We need a small rectangular bellows suction cup for packaging robots that pick bars and snacks in flow-pack film. The film is wrinkled, some packs are rounded on top (radius down to about 20 mm), and their height varies, so the cup has to take up at least 5 mm by itself. Rate it for 1.3 kg at 60 kPa of vacuum with a safety factor of 2. Some lines run 90 kPa, and there it should hold 54 N along the surface. It will sometimes hit a carton edge, so it must survive 100 N upwards on one end. The halls are at 10 to 45 °C.

Packs lie close together: keep it within 50 x 22 mm, no more than 24 mm from holder face to lip, and under 15 g, because the arm is fast. The usual holder has a flat face and a G1/8 female port, threaded 8 mm deep, its mouth countersunk to about 10 mm. Some of these also have two 4 mm pins, 30 mm apart, standing 4.5 mm out. Other customers have a G1/4 male stud, 9 mm long under an 18 mm shoulder, and want the same cup on it. On the G1/8 holder the fitter must be able to line the cup up with the pack at any angle and lock it there. He can only get at it from below.

Cups wear out, so any metal fitting should come out of the old one by hand and go into the next. We expect to sell 5,000 a year. I'd like each to cost us no more than 9 euros, with the tools spread over three years. How and where we make it is up to you.

The designer's answer:

**What the packs ask of the lip**

Twice the weight of 1.3 kg is 2 x 1.3 x 9.81 = 25.5 N. At 60 kPa that takes 25.5 / 0.06 = 425 mm². This area must be there with the bellows closed, when the lip lies flat and only the area within the waist still pulls.

An outline of 46.8 x 21.8 mm with 8.4 mm corners stays within the 50 x 22 mm. With the waist 3.9 mm inside it, the waist's outside measures 14.1 x 39.1 mm, or 532 mm². The waist draws in by about 1 mm a side as it closes; if no vacuum reaches under the flat lip, 437 mm² are left. They hold 26.2 N at 60 kPa and 39.3 N at 90 kPa. An outline of 45 x 20 mm would leave some 357 mm² and 21 N at 60 kPa, too little. The open lip has 947 mm², so the closed end of the stroke decides.

**Main choices**

| Question | Option | Result |
|---|---|---|
| Stroke | Lip without a fold | Rises about 2.5 mm; 5 are needed |
| | One and a half folds | 6 mm of stroke, 21.3 mm long: chosen |
| | Two and a half folds | One more fold of 6.7 mm makes it 28 mm long; the limit is 24 |
| Alignment | Fixed stud with lock nut | A 5 mm nut makes it 26.3 mm long and needs a spanner from the side |
| | Freely turning joint | An off-centre pack turns the cup out of line |
| | Hollow screw that clamps the cup | Any angle on holders without pins, locked from below: chosen |
| Insert | Brass | About 1.2 cm³ weighs almost 10 g against about 3 g in aluminium, and breaks the 15 g limit |
| | Milled aluminium | Every window and flank costs machine time |
| | Die-cast aluminium | Only the port and one face need machining: chosen |
| Soft body | Cast and cured polyurethane | Long mould time for each cup |
| | Injection-moulded TPU | Short cycle, suits the cost aim: chosen |

**A fold that closes without choking**

The fold wall is 0.7 to 0.8 mm thick. The lip tapers from about 0.7 to 0.6 mm and ends in a sole 0.5 mm wide, so its edge is the softest part and follows wrinkles. Eight bumps on the lip's upper face keep it from sticking to the closed fold.

The pack lands on two plinths, 7.6 mm wide, whose faces lie 6 mm above the free lip. The waist is 12.6 mm wide inside and narrows to an estimated 10.6 mm when closed, which leaves 1.5 mm on each side of the plinths. A channel of 1.5 x 2 mm along their faces keeps air moving under the film.

**Stiffening a soft block**

The block is 42 x 17 mm. A flat frame of 40 x 15 x 3.5 mm inside it carries the ends, and a hub under the frame carries the G1/4 port. The polyurethane keys through four windows.

A push of 100 N at the block's end, 21 mm from the axis, is worst just outside the haunch, 9.45 mm from the axis: 100 x 11.55 = 1,155 N mm. The two rims there are longer and give more, so the spoke is sized to bear it alone: with a section modulus of about 12 mm³ it sees 96 MPa. Across a blind socket, 7.2 mm from the block's end, the stress is 100 x 7.2 / 7.1 = 101 MPa. A380 yields at about 160. In a frame of 2.5 mm these two would be 188 and 203.

Each side hole ends in a blind metal socket, 4.4 mm below the block's top. The holder's face stands 0.3 mm above the block, so its pins reach 4.2 mm down. They cannot pierce the vacuum wall. The same sockets locate the insert in the mould.

**Turning when slack, locked when tight**

The screw enters through the cup's mouth; the soft waist gives way to its 14.8 mm head. Its stud goes through the G1/4 port and a plain sleeve into the holder. A 5 mm key from below pulls head, insert, sleeve and holder together.

- **Clamp:** with friction of 0.12, 3 N m gives about 1.9 kN.
- **Bearing stress:** about 60 MPa on the 31 mm² under the head, and 80 on the 24 mm² under the sleeve.
- **Screw:** the weakest section is the waisted shank, 7.6 mm outside and 5.1 inside. 1,900 / 24.9 = 76 MPa of tension, or about 84 with the twist from tightening; 6061-T6 yields at some 275.
- **Holding torque:** the insert must slip on two faces at a radius of about 6.9 mm. At a cautious friction of 0.09 that takes 0.09 x 1,900 x 13.8 = 2.4 N m. In the direction that loosens the screw, its thread slips before its head does, which leaves about 1.7. The lip can pass about 54 N x 16 mm = 0.9 N m.
- **Bedding in:** I estimate that 1.4 and 1.0 N m remain once the faces have settled. The slender shank is there to keep the loss down.
- **Tilting:** 100 N at 21 mm is 2.1 N m. The clamped ring between sleeve and holder opens first, at 1.9 kN x 3.1 mm = 5.9 N m, or about 3.4 after bedding in.

**Three leak paths at the fitting**

A 7.65 x 1.78 O-ring seals at the mouth of the holder's port. Its room is hub height plus sleeve height less journal height: 7 + 3.3 - 8.95 = 1.35 mm, a squeeze of 24% measured to the plane of the face. Each height is held to ±0.03 mm, which keeps the squeeze of a nominal cord between 19 and 29%. A length cast across a parting line can't hold that, so the hub's underside is faced.

This ring also keeps the slack screw captive: in its undercut it measures 11.5 mm across, over a sleeve bore of 11. A 9 x 1 O-ring, squeezed by a fifth, seals screw to sleeve. The sleeve's collar is 0.4 mm larger than the soft recess and seals there without sealant. Air runs straight through the 5.1 mm bore; there are no cables or hoses.

**Making 5,000 a year**

| Piece | Material | Process | What it asks of the shape |
|---|---|---|---|
| Cup | TPU, 50 Shore A | Injection moulded over the insert | Side halves part on the long centre plane; pockets and slots thin the block |
| Insert | Aluminium A380 | Die-cast; port drilled and tapped, hub faced | 2° of draft both ways from the frame's underside |
| Sleeve | Aluminium 6061-T6 | Turned, anodised | Plain ring |
| Hollow screw | Aluminium 6061-T6 | Turned, hexagon broached, anodised | Thread cut 0.07 mm under size for the coating |
| Two O-rings | NBR | Bought | Standard sizes |

The cup is blown off its core. The inside grows from 94 mm round at the waist to 117 mm at the crest, so the waist must stretch by 24%. A soft grade allows this, and the core can stay in one piece.

**Assembly and a worn cup**

1. Machine, clean and prime the insert, then mould the cup round it.
2. Push the sleeve into the recess until it stands on metal.
3. Roll the greased inner ring onto the screw, and push the screw up through the mouth.
4. Roll the face ring into its undercut and test for leaks.

To renew a cup, take off the face ring, push the screw out and work the sleeve out of its soft recess by hand.

**Check against the brief**

| Target | Verdict |
|---|---|
| 1.3 kg at 60 kPa, factor 2 | Not shown yet: the drawn-in waist alone holds 0.06 x 437 = 26.2 N against 25.5, but its 1 mm of draw-in is an estimate, to be checked on samples, and little more than 0.1 mm extra uses up the margin |
| 54 N along the surface at 90 kPa | Missed by the sum, test still open: even the free waist's 48 N of pull needs a friction of 1.13 on film; the usual 0.5 for dry, smooth surfaces holds 24 N at best, and 19.7 with the waist drawn in |
| 100 N on one end | Met by the sum: at most 101 MPa against 160, with the spoke bearing it alone |
| Takes up 5 mm | Met: 6 mm |
| 50 x 22 mm | Met: 46.7 x 21.6 mm with the mould seam |
| 24 mm long | Met: 21.3 mm |
| Under 15 g | Met: about 12.8 g estimated |
| Wrinkled film, 20 mm radius | To be tested: the lip must drop 3.2 mm at its long edges |
| 10 to 45 °C | To be tested, mainly the fold's return when warm |
| G1/8 holder, with or without pins | Fits: the stud enters 5.8 of 8 mm and pins clear by 0.2 mm; the seal in the countersunk mouth is to be tested |
| G1/4 stud | Fits, with 6 mm in the thread; the seal under the shoulder is to be tested |
| Any angle, locked from below | Any angle: missed on holders with pins, which fix the angle; met on those without, while the screw is slack. Lock: to be tested, at worst an estimated 1.0 N m against 0.9 |
| Reusable fitting | Missed for the moulded-in insert, which is thrown away with the cup; met for the screw; getting the sleeve out by hand is to be tested |
| 5,000 a year at 9 euros | Open, as it's not costed: pieces, assembly and the tools' share over 15,000 cups must be added up before release; the die-cast insert, moulded TPU, plain turned parts and standard rings are chosen with it in mind |

Three points need special care. The face seal depends on three close heights. The clamp loses some force as it beds in, so the lock must be tested after that. The closed fold should stay about 0.9 mm below the screw's head, which is an estimate for the first samples to confirm.

Next come these steps. The last three concern needs that the model below doesn't meet. All four hold up its release, and so does the open cost.

1. Check the stroke and the waist's 1 mm of draw-in on samples. If less than 425 mm² is left, lengthen the outline within the 50 mm.
2. Ask the buyer whether 19.7 N along the surface will do (0.5 x 0.09 x 437 mm², the waist drawn in), or three cups can share the 54 N if a test on film confirms the friction of 0.5. Even a cup filling all 50 x 22 mm would need a friction of 0.55.
3. Ask whether the insert, about 3 g of aluminium, may go out with the worn cup. If not, work out one that comes out of the soft block by hand and still bears the 100 N.
4. Ask whether the pins may be pulled where a pack needs another angle. If not, work out a block and frame that clear them at every angle.

design.py (build123d, millimetres) builds the pieces and their assembly, and ends with product, the parts list, where each made piece names the folder of its shop programs. Its other words: bodies: what moves as one, the first standing still; joins: how the copies of a body hold; joints: a tree, each at 0 in the pose drawn; holds_by: the pair that keeps a setting, or hand, or load; order: each copy with the way it comes from, and how far; show: about six seconds of the product at work; stands: false if it is held, hung or bolted down; mounted: what a wall, door or bench holds; part_of: the larger machine; limbs: a latch, tab or flap that bends as part of its piece; yearly: how many are made in a year; spec: the ratings, loads, sizes and flows of such a product; tools: tool points with their payload; tolerances: datums, sizes and fits that matter, by piece.

FILE: design.py
"""Rectangular vacuum cup, 22 x 47, with 1.5 bellows and a swivelling G1/8 male fitting."""

import math

from build123d import *


# Standard faces: parallel pipe threads to ISO 228, short as such ports are: the stud engages 4.7 full turns
G18_D, G18_ROOT, G18_PITCH = 9.728, 8.566, 0.907  # the stud, which mates with the robot's holder
G18_ALLOWANCE = 0.07  # it is cut so much under these sizes: once anodised, its pitch diameter is 9.10, in class A's 9.040 to 9.147
G14_D, G14_CORE, G14_PITCH = 13.157, 11.8, 1.337  # the cup's own port, for a G1/4 holder; the swivel's screw passes through its core

# Cup: the outline round fold and lip, and the block that stands on them
LENGTH, WIDTH, CORNER_R = 46.8, 21.8, 8.4  # the waist, drawn in by 1 a side, still has 437 mm2
HEIGHT, ROOF_Z = 21, 10.2
BLOCK_INSET = 2.4
FOOT_BLEND = 0.6  # between block and fold
RECESS_D, RECESS_DEPTH = 14.3, 3  # grips the sleeve and seals on it
HEAD_RECESS_D = 15  # bares the hub's underside for the screw's head
HOLE_D, HOLE_PITCH = 4.4, 30  # each leads to a blind socket in the insert
POCKET_D = 9.8  # cores the block out under each side hole
SLOT_LENGTH, SLOT_WIDTH, SLOT_X, SLOT_Y = 4.2, 3, 9.4, 5.7  # core out the four thick places between hub and pockets
GATE_D, VENT_D, STUB_HEIGHT = 4, 3, 0.2
STUB_X, STUB_Y = 11, 4
SEAM_WIDTH, SEAM_HEIGHT = 0.25, 0.06
POCKET_DRAFT = 1

# Fold and lip: the corners of the wall's section as (offset from the outline, height), with their radii
LIP_INSET, LIP_EDGE, LIP_SOLE = 0.1, 0.4, 0.5
CREST, CREST_R = (0.35, 7.1), 1.1
WAIST, WAIST_R = (-4.5, 3.5), 0.9
INNER_CREST, INNER_CREST_R = (-0.8, 7.25), 0.4  # leaves a wall of 0.7 to 0.8
INNER_WAIST, INNER_WAIST_R = (-5.75, 3.55), 1.6
ROOF_INSET = 3.35
BUMP_R, BUMP_HEIGHT, BUMP_PITCH = 1.1, 0.55, 10
BUMP_RISE = 1.8  # from the lip's edge, up its slope
STROKE = 6  # until the pack meets the tread and the lip lies against the closed fold
WAIST_STROKE = 3.5  # the waist's share of it; the rest is the lip going flat
LIP_TOP, WAIST_TOP = 2.6, 5  # the two bands of the wall that rise; closed, they lie beside the tread and below the screw's head, and the waist's clears the slope above the crest

# Tread: a plinth on each side of the port, which the pack lands on at the end of the stroke
TREAD_WIDTH, TREAD_R = 7.6, 0.6  # it stands inside the waist, which narrows from 12.6 to 10.6 as the fold closes
CHANNEL_WIDTH, CHANNEL_DEPTH = 1.5, 2  # keeps the air path from the ends open under film

# Insert: a light frame that stiffens the block, with the threaded hub under it
INSERT_HEIGHT, PLATE = 7, 3.5  # so thick that the spoke needs no help from the rims
INSERT_COVER = 1  # polyurethane beside the frame
HUB_FLAT = 12
HUB_D, HUB_R = 15.3, 1
RIM, WINDOW_R = 1.2, 0.7
SPOKE, HAUNCH, HAUNCH_WIDTH = 6, 1.8, 5  # they bear a push of 100 N on one end of the block
EYE_D = 7
EYE_DEPTH = 1.4  # a blind socket on a metal floor of 2.1, for the mould's pins, and for a holder's 4 mm pins that stand 4.5 out
PORT_MOUTH = 13.2
PILOT_MOUTH = 12.4  # the hub's underside is faced, and the thread's crests are chamfered there to clear the radius under the screw's head
INSERT_DRAFT = 2

# Sleeve: a plain ring, pushed into the cup's recess and clamped between the insert and the robot's holder
COLLAR_D, COLLAR_HEIGHT, COLLAR_CHAMFER = 14.7, 3.3, 0.3
COLLAR_LEAD_IN = 0.7  # from a foot as wide as the recess, which bears on 24 mm2 of the insert
SEAT_D = 12.2
SEAT_DEPTH = 1.35  # the holder's face squeezes the face ring by 24% and fills the seat to 80%
STACK_BAND = 0.03  # plus or minus, on each of the three heights that set that squeeze: hub, sleeve and journal
SLEEVE_BORE = 11
LEAD_IN, LEAD_IN_LENGTH = 0.25, 0.45  # 30 degrees: in the bore for the inner ring, and on the screw's pilot
EDGE, ROOT_R = 0.1, 0.2  # broken edges and inside corners of the turned pieces

# Hollow screw and its O-rings
STUD_LENGTH, TIP_CHAMFER = 5.8, 0.7
AIR_BORE, AIR_MOUTH = 5.1, 5.6
FACE_RING_D, FACE_RING_CORD = 7.65, 1.78
NECK_D, NECK_WIDTH = 7.9, 1.3  # the undercut, which stretches the face ring by 3%
JOURNAL_D = SLEEVE_BORE - 0.06  # its flat top, level with the sleeve's seat, is the floor under the face ring's crown
INNER_RING_D, INNER_RING_CORD = 9, 1
GROOVE_D, GROOVE_WIDTH, GROOVE_LAND = 9.4, 1.3, 0.5  # squeezes the inner ring by a fifth
SHANK_D, SHANK_LENGTH, SHANK_R = 7.6, 4.2, 1.5  # waisted, so that the screw stays taut when its faces bed in
PILOT_D, PILOT_LENGTH = G14_CORE - 0.1, 2.2  # centres the head on the crests of the port's thread
HEAD_D, HEAD_HEIGHT, HEAD_CHAMFER = 14.8, 1.8, 0.6  # bears on 31 mm2 of the insert's hub
SOCKET_AF, SOCKET_DEPTH, SOCKET_MOUTH = 5.05, 5, 6  # for a 5 mm hexagon key to ISO 2936

# Worked out
INSERT_TOP = HEIGHT - RECESS_DEPTH
INSERT_INSET = BLOCK_INSET + INSERT_COVER
INSERT_WIDTH = WIDTH - 2 * INSERT_INSET
PLATE_Z = INSERT_TOP - PLATE
HUB_Z = INSERT_TOP - INSERT_HEIGHT
HOLES = [(side * HOLE_PITCH / 2, 0) for side in (-1, 1)]
LIP_ANGLE = math.degrees(math.atan2(WAIST[1] - LIP_EDGE, -LIP_INSET - WAIST[0]))
SEAT_Z = COLLAR_HEIGHT - SEAT_DEPTH  # from the sleeve's foot
NECK_Z = INSERT_HEIGHT + SEAT_Z  # this and the next three from the head's bearing face
GROOVE_Z = NECK_Z - GROOVE_LAND - GROOVE_WIDTH
THREAD_Z = NECK_Z + NECK_WIDTH + (G18_D - NECK_D) / 2
TIP_Z = INSERT_HEIGHT + COLLAR_HEIGHT + STUD_LENGTH
END_PLANE = Plane.XZ.shift_origin((LENGTH / 2, 0, 0))


def downward(z):
    """A level plane at that height, facing down."""
    return Plane((0, 0, z), x_dir=(1, 0, 0), z_dir=(0, 0, -1))


def outline(inset=0):
    """The cup's plan, so far inside the crest."""
    with BuildSketch(mode=Mode.PRIVATE) as plan:
        RectangleRounded(LENGTH - 2 * inset, WIDTH - 2 * inset, CORNER_R - inset)
    return plan.sketch


def outer_line(shift=0):
    """The outside of fold and lip, from the foot of the block to the lip's edge."""
    corners = [(-BLOCK_INSET, ROOF_Z), CREST, WAIST, (-LIP_INSET, LIP_EDGE)]
    with BuildLine(mode=Mode.PRIVATE) as line:
        FilletPolyline([(x + shift, z) for x, z in corners], radius=[CREST_R, WAIST_R])
    return line.wire()


def wall_section():
    """The wall of fold and lip, which tapers to the sealing edge."""
    outer = outer_line()
    with BuildSketch(END_PLANE, mode=Mode.PRIVATE) as section:
        with BuildLine():
            add(outer)
            inner = FilletPolyline((-ROOF_INSET, ROOF_Z), INNER_CREST, INNER_WAIST, (-LIP_INSET - LIP_SOLE, 0), radius=[INNER_CREST_R, INNER_WAIST_R])
            Line(outer @ 0, inner @ 0)
            Polyline(outer @ 1, (-LIP_INSET, 0), inner @ 1)
        make_face()
    return section.sketch


def seam_section():
    """The fine bead that the mould's side halves leave down each short end."""
    proud, sunk = outer_line(SEAM_HEIGHT), outer_line(-SEAM_WIDTH)
    with BuildSketch(END_PLANE, mode=Mode.PRIVATE) as section:
        with BuildLine():
            add([proud, sunk])
            Polyline(proud @ 0, ((proud @ 0).X, HEIGHT), ((sunk @ 0).X, HEIGHT), sunk @ 0)
            Line(proud @ 1, sunk @ 1)
        make_face()
    return section.sketch


def bump_places():
    """On the lip's upper face and square to it: three along each side, one at each end."""
    inset = LIP_INSET + BUMP_RISE * math.cos(math.radians(LIP_ANGLE))
    z = LIP_EDGE + BUMP_RISE * math.sin(math.radians(LIP_ANGLE))
    half = [Pos(k * BUMP_PITCH, inset - WIDTH / 2, z) * Rot(X=LIP_ANGLE) for k in (-1, 0, 1)]
    half.append(Pos(LENGTH / 2 - inset, 0, z) * Rot(Y=LIP_ANGLE) * Rot(Z=90))
    return [Rot(Z=turn) * place * Pos(Z=BUMP_HEIGHT - BUMP_R) for turn in (0, 180) for place in half]


def sides(solid):
    """The faces that run along Z."""
    return solid.faces().filter_by(lambda face: abs(face.normal_at().Z) < 0.5)


def insert_body(stock=0):
    """The insert without its port and sockets, drafted both ways from the frame's underside. As cast, it has stock under the hub."""
    with BuildPart(mode=Mode.PRIVATE) as frame:
        with BuildSketch(Plane.XY.offset(PLATE_Z)):
            add(outline(INSERT_INSET))
            # Four windows that the polyurethane keys through
            with BuildSketch(mode=Mode.SUBTRACT):
                add(outline(INSERT_INSET + RIM + WINDOW_R))
                Circle(HUB_D / 2 + WINDOW_R, mode=Mode.SUBTRACT)
                Rectangle(LENGTH, SPOKE + 2 * WINDOW_R, mode=Mode.SUBTRACT)
                with Locations(*HOLES):
                    Circle(EYE_D / 2 + WINDOW_R, mode=Mode.SUBTRACT)
                offset(amount=WINDOW_R)
        extrude(amount=PLATE)
        draft(sides(frame), Plane.XY.offset(PLATE_Z), INSERT_DRAFT)
    with BuildPart(mode=Mode.PRIVATE) as haunches:
        # A haunch under each spoke, where it meets the hub
        with Locations(downward(PLATE_Z)):
            Cone(HUB_D / 2 + HAUNCH, HUB_D / 2 - 0.5, HAUNCH + 0.5, align=(Align.CENTER, Align.CENTER, Align.MIN))
        Box(LENGTH, HAUNCH_WIDTH, 2 * HEIGHT, mode=Mode.INTERSECT)
    with BuildPart(mode=Mode.PRIVATE) as body:
        # Hub, with a flat toward each long wall
        with BuildSketch(downward(PLATE_Z)):
            Circle(HUB_D / 2)
            Rectangle(HUB_D, INSERT_WIDTH, mode=Mode.INTERSECT)
            RectangleRounded(HUB_FLAT, INSERT_WIDTH, HUB_R)
        extrude(amount=PLATE_Z - HUB_Z + stock)
        draft(sides(body), downward(PLATE_Z), INSERT_DRAFT)
        add([frame.part, haunches.part])
    return body.part


def eye_sockets():
    """A blind socket under each side hole, drafted from the hole's size."""
    with BuildPart(mode=Mode.PRIVATE) as sockets:
        with BuildSketch(downward(INSERT_TOP)):
            with Locations(*HOLES):
                Circle(HOLE_D / 2)
        extrude(amount=EYE_DEPTH, taper=INSERT_DRAFT)
    return sockets.part


def make_insert():
    with BuildPart() as insert:
        add(insert_body())
        add(eye_sockets(), mode=Mode.SUBTRACT)
        # G1/4 port
        with Locations((0, 0, INSERT_TOP)):
            CounterSinkHole(G14_D / 2, PORT_MOUTH / 2, counter_sink_angle=90)
    return insert.part


def make_cup():
    with BuildPart() as cup:
        # Block
        with BuildSketch(Plane.XY.offset(ROOF_Z)):
            add(outline(BLOCK_INSET))
        extrude(amount=HEIGHT - ROOF_Z)
        # Fold and lip
        sweep(wall_section(), path=outline().wire())
        # Blend at the foot of the block
        foot = cup.edges().filter_by_position(Axis.Z, ROOF_Z, ROOF_Z)
        fillet(Wire.combine(foot).sort_by(SortBy.LENGTH)[-1].edges(), FOOT_BLEND)
        # Mould seam
        seam = extrude(seam_section(), amount=SEAM_WIDTH / 2, both=True)
        mirror(seam, about=Plane.YZ)
        # Bumps, which keep the lip from sticking to the closed fold
        with Locations(*bump_places()):
            Sphere(BUMP_R, arc_size1=20, align=None)
        # Stub of the gate, and the mark of the vent pin
        with BuildSketch(Plane.XY.offset(HEIGHT)):
            with Locations((STUB_X, STUB_Y)):
                Circle(GATE_D / 2)
            with Locations((-STUB_X, -STUB_Y)):
                Circle(VENT_D / 2)
        extrude(amount=STUB_HEIGHT)
        # Tread, between the head's recess and the pockets, with an air channel along its face
        with BuildSketch(Plane.XY.offset(STROKE)) as tread:
            Rectangle(HOLE_PITCH, TREAD_WIDTH)
            Circle(HEAD_RECESS_D / 2, mode=Mode.SUBTRACT)
            with Locations(*HOLES):
                Circle(POCKET_D / 2, mode=Mode.SUBTRACT)
            fillet(tread.vertices(), TREAD_R)
        extrude(amount=ROOF_Z - STROKE)
        with BuildSketch(Plane.XY.offset(STROKE)):
            Rectangle(HOLE_PITCH, CHANNEL_WIDTH)
        extrude(amount=CHANNEL_DEPTH, mode=Mode.SUBTRACT)
        # Room for the insert, and the recesses above and below it
        add(insert_body(), mode=Mode.SUBTRACT)
        with Locations((0, 0, HEIGHT)):
            Hole(RECESS_D / 2, RECESS_DEPTH)
        with BuildSketch(Plane.XY.offset(ROOF_Z)):
            Circle(HEAD_RECESS_D / 2)
        extrude(amount=HUB_Z - ROOF_Z, mode=Mode.SUBTRACT)
        # Side holes from above, pockets and slots from below, all as far as the insert
        with Locations(*[(x, y, HEIGHT) for x, y in HOLES]):
            Hole(HOLE_D / 2, RECESS_DEPTH)
        with BuildSketch(Plane.XY.offset(ROOF_Z)):
            with Locations(*HOLES):
                Circle(POCKET_D / 2)
            with GridLocations(2 * SLOT_X, 2 * SLOT_Y, 2, 2):
                SlotOverall(SLOT_LENGTH, SLOT_WIDTH)
        extrude(amount=PLATE_Z - ROOF_Z, taper=POCKET_DRAFT, mode=Mode.SUBTRACT)
    return cup.part


def corners(section, *places):
    """The corners of a half section that lie at these (diameter, height)."""
    return [section.vertices().sort_by_distance((d / 2, z, 0))[0] for d, z in places]


def make_sleeve():
    steps = [(SLEEVE_BORE + 2 * LEAD_IN, 0), (RECESS_D, 0), (COLLAR_D, COLLAR_LEAD_IN), (COLLAR_D, COLLAR_HEIGHT),
             (SEAT_D, COLLAR_HEIGHT), (SEAT_D, SEAT_Z), (SLEEVE_BORE, SEAT_Z), (SLEEVE_BORE, LEAD_IN_LENGTH)]
    with BuildPart() as sleeve:
        # The foot that seats on the insert, the collar, and the seat of the face ring
        with BuildSketch(Plane.XZ) as section:
            Polygon([(d / 2, z) for d, z in steps], align=None)
            chamfer(corners(section, (COLLAR_D, COLLAR_HEIGHT)), COLLAR_CHAMFER)
            chamfer(corners(section, (SEAT_D, COLLAR_HEIGHT), (SLEEVE_BORE, SEAT_Z)), EDGE)
            fillet(corners(section, (SEAT_D, SEAT_Z)), ROOT_R)
        revolve(axis=Axis.Z)
    return sleeve.part


def make_hollow_screw():
    shank_top = PILOT_LENGTH + SHANK_LENGTH
    steps = [(0, -HEAD_HEIGHT), (HEAD_D, -HEAD_HEIGHT), (HEAD_D, 0), (PILOT_D, 0), (PILOT_D, PILOT_LENGTH - LEAD_IN_LENGTH),
             (PILOT_D - 2 * LEAD_IN, PILOT_LENGTH), (SHANK_D, PILOT_LENGTH), (SHANK_D, shank_top), (JOURNAL_D, shank_top),
             (JOURNAL_D, GROOVE_Z), (GROOVE_D, GROOVE_Z), (GROOVE_D, GROOVE_Z + GROOVE_WIDTH), (JOURNAL_D, GROOVE_Z + GROOVE_WIDTH),
             (JOURNAL_D, NECK_Z), (NECK_D, NECK_Z), (NECK_D, NECK_Z + NECK_WIDTH), (G18_D, THREAD_Z), (G18_D, TIP_Z), (0, TIP_Z)]
    with BuildPart() as screw:
        # Head, pilot, waisted shank, journal with its groove, undercut and G1/8 stud
        with BuildSketch(Plane.XZ) as section:
            Polygon([(d / 2, z) for d, z in steps], align=None)
            chamfer(corners(section, (G18_D, TIP_Z)), TIP_CHAMFER)
            chamfer(corners(section, (HEAD_D, -HEAD_HEIGHT)), HEAD_CHAMFER)
            chamfer(corners(section, (HEAD_D, 0), (JOURNAL_D, GROOVE_Z), (JOURNAL_D, GROOVE_Z + GROOVE_WIDTH), (JOURNAL_D, NECK_Z)), EDGE)
            fillet(corners(section, (PILOT_D, 0)), ROOT_R)
            fillet(corners(section, (SHANK_D, PILOT_LENGTH), (SHANK_D, shank_top)), SHANK_R)
        revolve(axis=Axis.Z)
        # Air passage
        with Locations((0, 0, TIP_Z)):
            CounterSinkHole(AIR_BORE / 2, AIR_MOUTH / 2, counter_sink_angle=90)
        # Hexagon socket, reached through the cup's mouth
        with Locations(downward(-HEAD_HEIGHT)):
            CounterSinkHole(AIR_BORE / 2, SOCKET_MOUTH / 2, SOCKET_DEPTH, counter_sink_angle=90)
        with BuildSketch(downward(-HEAD_HEIGHT)):
            RegularPolygon(SOCKET_AF / 2, 6, major_radius=False)
        extrude(amount=-SOCKET_DEPTH, mode=Mode.SUBTRACT)
    return screw.part


def make_face_o_ring():
    with BuildPart() as ring:
        Torus((NECK_D + FACE_RING_CORD) / 2, FACE_RING_CORD / 2)  # as stretched on the undercut
    return ring.part


def make_inner_o_ring():
    with BuildPart() as ring:
        Torus((GROOVE_D + INNER_RING_CORD) / 2, INNER_RING_CORD / 2)  # as stretched in its groove
    return ring.part


def rising(name, z0, z1, rise):
    """A band of the wall that rises straight along Z: one degree about a distant axis is the whole rise."""
    return {"name": name, "of": "Cup-1", "box": [[-LENGTH / 2 - 1, -WIDTH / 2 - 1, z0], [LENGTH / 2 + 1, WIDTH / 2 + 1, z1]],
            "at": [0, rise / math.radians(1), (z0 + z1 + rise) / 2], "axis": [-1, 0, 0], "range": [0, 1]}


if __name__ == "__main__":
    assembly = Compound(children=[
        Location((0, 0, 0)) * make_cup(),  # Cup-1
        Location((0, 0, 0)) * make_insert(),  # Insert-1
        Location((0, 0, INSERT_TOP)) * make_sleeve(),  # Sleeve-1
        Location((0, 0, HUB_Z)) * make_hollow_screw(),  # Hollow screw-1
        Location((0, 0, HUB_Z + NECK_Z + FACE_RING_CORD / 2)) * make_face_o_ring(),  # Face O-ring-1
        Location((0, 0, HUB_Z + GROOVE_Z + GROOVE_WIDTH / 2)) * make_inner_o_ring(),  # Inner O-ring-1
    ])

# The only supply is vacuum, down to -90 kPa, through the stud: there is no drive, cable or board.
# The open lip's 947 mm2 hold 18.9 N at -20 kPa; once it lies flat, the drawn-in waist's 437 mm2 hold 26.2 N at -60 and 39.3 N at -90 kPa.
product = {
    "name": "Rectangular bellows suction cup 22 x 47, swivelling G1/8 male",
    "yearly": 5000,
    "pieces": {
        "Cup": {"folder": "cup", "material": "TPU", "finish": "#171f7c plastic"},
        "Insert": {"folder": "insert", "material": "aluminium A380", "finish": "aluminium",
                   "threads": [{"male": False, "d": G14_D, "pitch": G14_PITCH, "from": [0, 0, INSERT_TOP], "to": [0, 0, HUB_Z]}]},
        "Sleeve": {"folder": "sleeve", "material": "aluminium 6061-T6", "finish": "aluminium"},
        "Hollow screw": {"folder": "hollow_screw", "material": "aluminium 6061-T6", "finish": "aluminium",
                         "threads": [{"male": True, "d": G18_D, "pitch": G18_PITCH, "from": [0, 0, TIP_Z], "to": [0, 0, THREAD_Z]}]},
        "Face O-ring": {"bought": f"ORING {FACE_RING_D}x{FACE_RING_CORD}", "material": "rubber NBR", "finish": "black rubber"},
        "Inner O-ring": {"bought": f"ORING {INNER_RING_D}x{INNER_RING_CORD}", "material": "rubber NBR", "finish": "black rubber"},
    },
    "bodies": {"stud": ["Hollow screw-1", "Face O-ring-1", "Inner O-ring-1"], "cup": ["Cup-1", "Insert-1", "Sleeve-1"]},
    "joins": [["Cup-1", "Insert-1", "overmould"], ["Sleeve-1", "Cup-1", "press"]],
    # The swivel is set once by hand, with the screw slack, and is locked in work: 3 N m on the greased screw clamps insert and sleeve
    # between its head and the robot's holder with 1.9 kN (59 MPa under the head, 78 under the sleeve; A380 yields at 160).
    "joints": [{"name": "swivel", "type": "hinge", "on": "stud", "moves": "cup", "at": [0, 0, INSERT_TOP], "axis": [0, 0, 1],
                "holds_by": ["Hollow screw-1", "Insert-1"]}],
    "limbs": [rising("bellows stroke", -1, LIP_TOP, STROKE), rising("waist", LIP_TOP, WAIST_TOP, WAIST_STROKE)],
    # The hub's height, the sleeve's and the journal's together set the face ring's squeeze; the cup's mould shuts on both faces of the hub
    "tolerances": {
        "Insert": {"datums": [[0, (PORT_MOUTH + RECESS_D) / 4, INSERT_TOP]], "features": [{"at": [0, (G14_D + HEAD_D) / 4, HUB_Z], "place": STACK_BAND}]},
        "Sleeve": {"datums": [[0, (PORT_MOUTH + RECESS_D) / 4, 0], [0, SLEEVE_BORE / 2, SEAT_Z / 2]],
                   "features": [{"at": [0, (SEAT_D + COLLAR_D) / 4, COLLAR_HEIGHT], "place": STACK_BAND}]},
        "Hollow screw": {"datums": [[0, (G14_D + HEAD_D) / 4, 0], [0, JOURNAL_D / 2, NECK_Z - GROOVE_LAND / 2]],
                         "features": [{"at": [0, (NECK_D + JOURNAL_D) / 4, NECK_Z], "place": STACK_BAND}]},
    },
    "tools": [{"on": "Cup-1", "at": [0, 0, 0], "payload_kg": 1.3}],
    "order": [
        {"put": ["Insert-1"]},
        {"put": ["Cup-1"], "from": [0, 0, -1], "travel": 25},  # it isn't slid on, but moulded round the insert
        {"put": ["Sleeve-1"], "from": [0, 0, 1], "travel": 6},
        {"group": "screw", "steps": [
            {"put": ["Hollow screw-1"]},
            {"put": ["Inner O-ring-1"], "from": [0, 0, 1], "travel": 12},  # greased, and stretched over a thimble on the thread
        ]},
        {"put": ["@screw"], "from": [0, 0, -1], "travel": 30},  # on its key, through the cup's mouth, whose soft waist gives way to the head
        {"put": ["Face O-ring-1"], "from": [0, 0, 1], "travel": 10},  # over the thimble too; with this ring off, screw and sleeve push out of a worn cup by hand
    ],
    "show": [
        {"move": {"swivel": 180}, "seconds": 1.8},
        {"move": {"bellows stroke": 1, "waist": 1}, "seconds": 0.7},
        {"move": {"bellows stroke": 1, "waist": 1}, "seconds": 0.7},
        {"move": {"bellows stroke": 0, "waist": 0}, "seconds": 0.7},
        {"move": {"bellows stroke": 1, "waist": 1}, "seconds": 0.7},
        {"move": {"bellows stroke": 1, "waist": 1}, "seconds": 0.7},
        {"move": {"bellows stroke": 0, "waist": 0}, "seconds": 0.7},
    ],
    "stands": False,
    "mounted": ["Hollow screw-1"],
    "part_of": "pick-and-place robot",
    "spec": {
        "size": [LENGTH, WIDTH, HUB_Z + TIP_Z],
        "grams": 12.8,
        "mates": [["Hollow screw-1", "G1/8"], ["Insert-1", "G1/4"]],
        "loads": [{"on": "Cup-1", "newtons": 39.3, "way": [0, 0, -1], "at": [0, 0, STROKE]},  # holding force at -90 kPa
                  {"on": "Cup-1", "newtons": 54, "way": [1, 0, 0], "at": [0, 0, STROKE]}],  # and along the surface
        "flows": [{"of": "air", "bar": -0.9, "in": [0, 0, 1], "out": [0, 0, HUB_Z + TIP_Z - 1], "bore": 5}],
    },
}
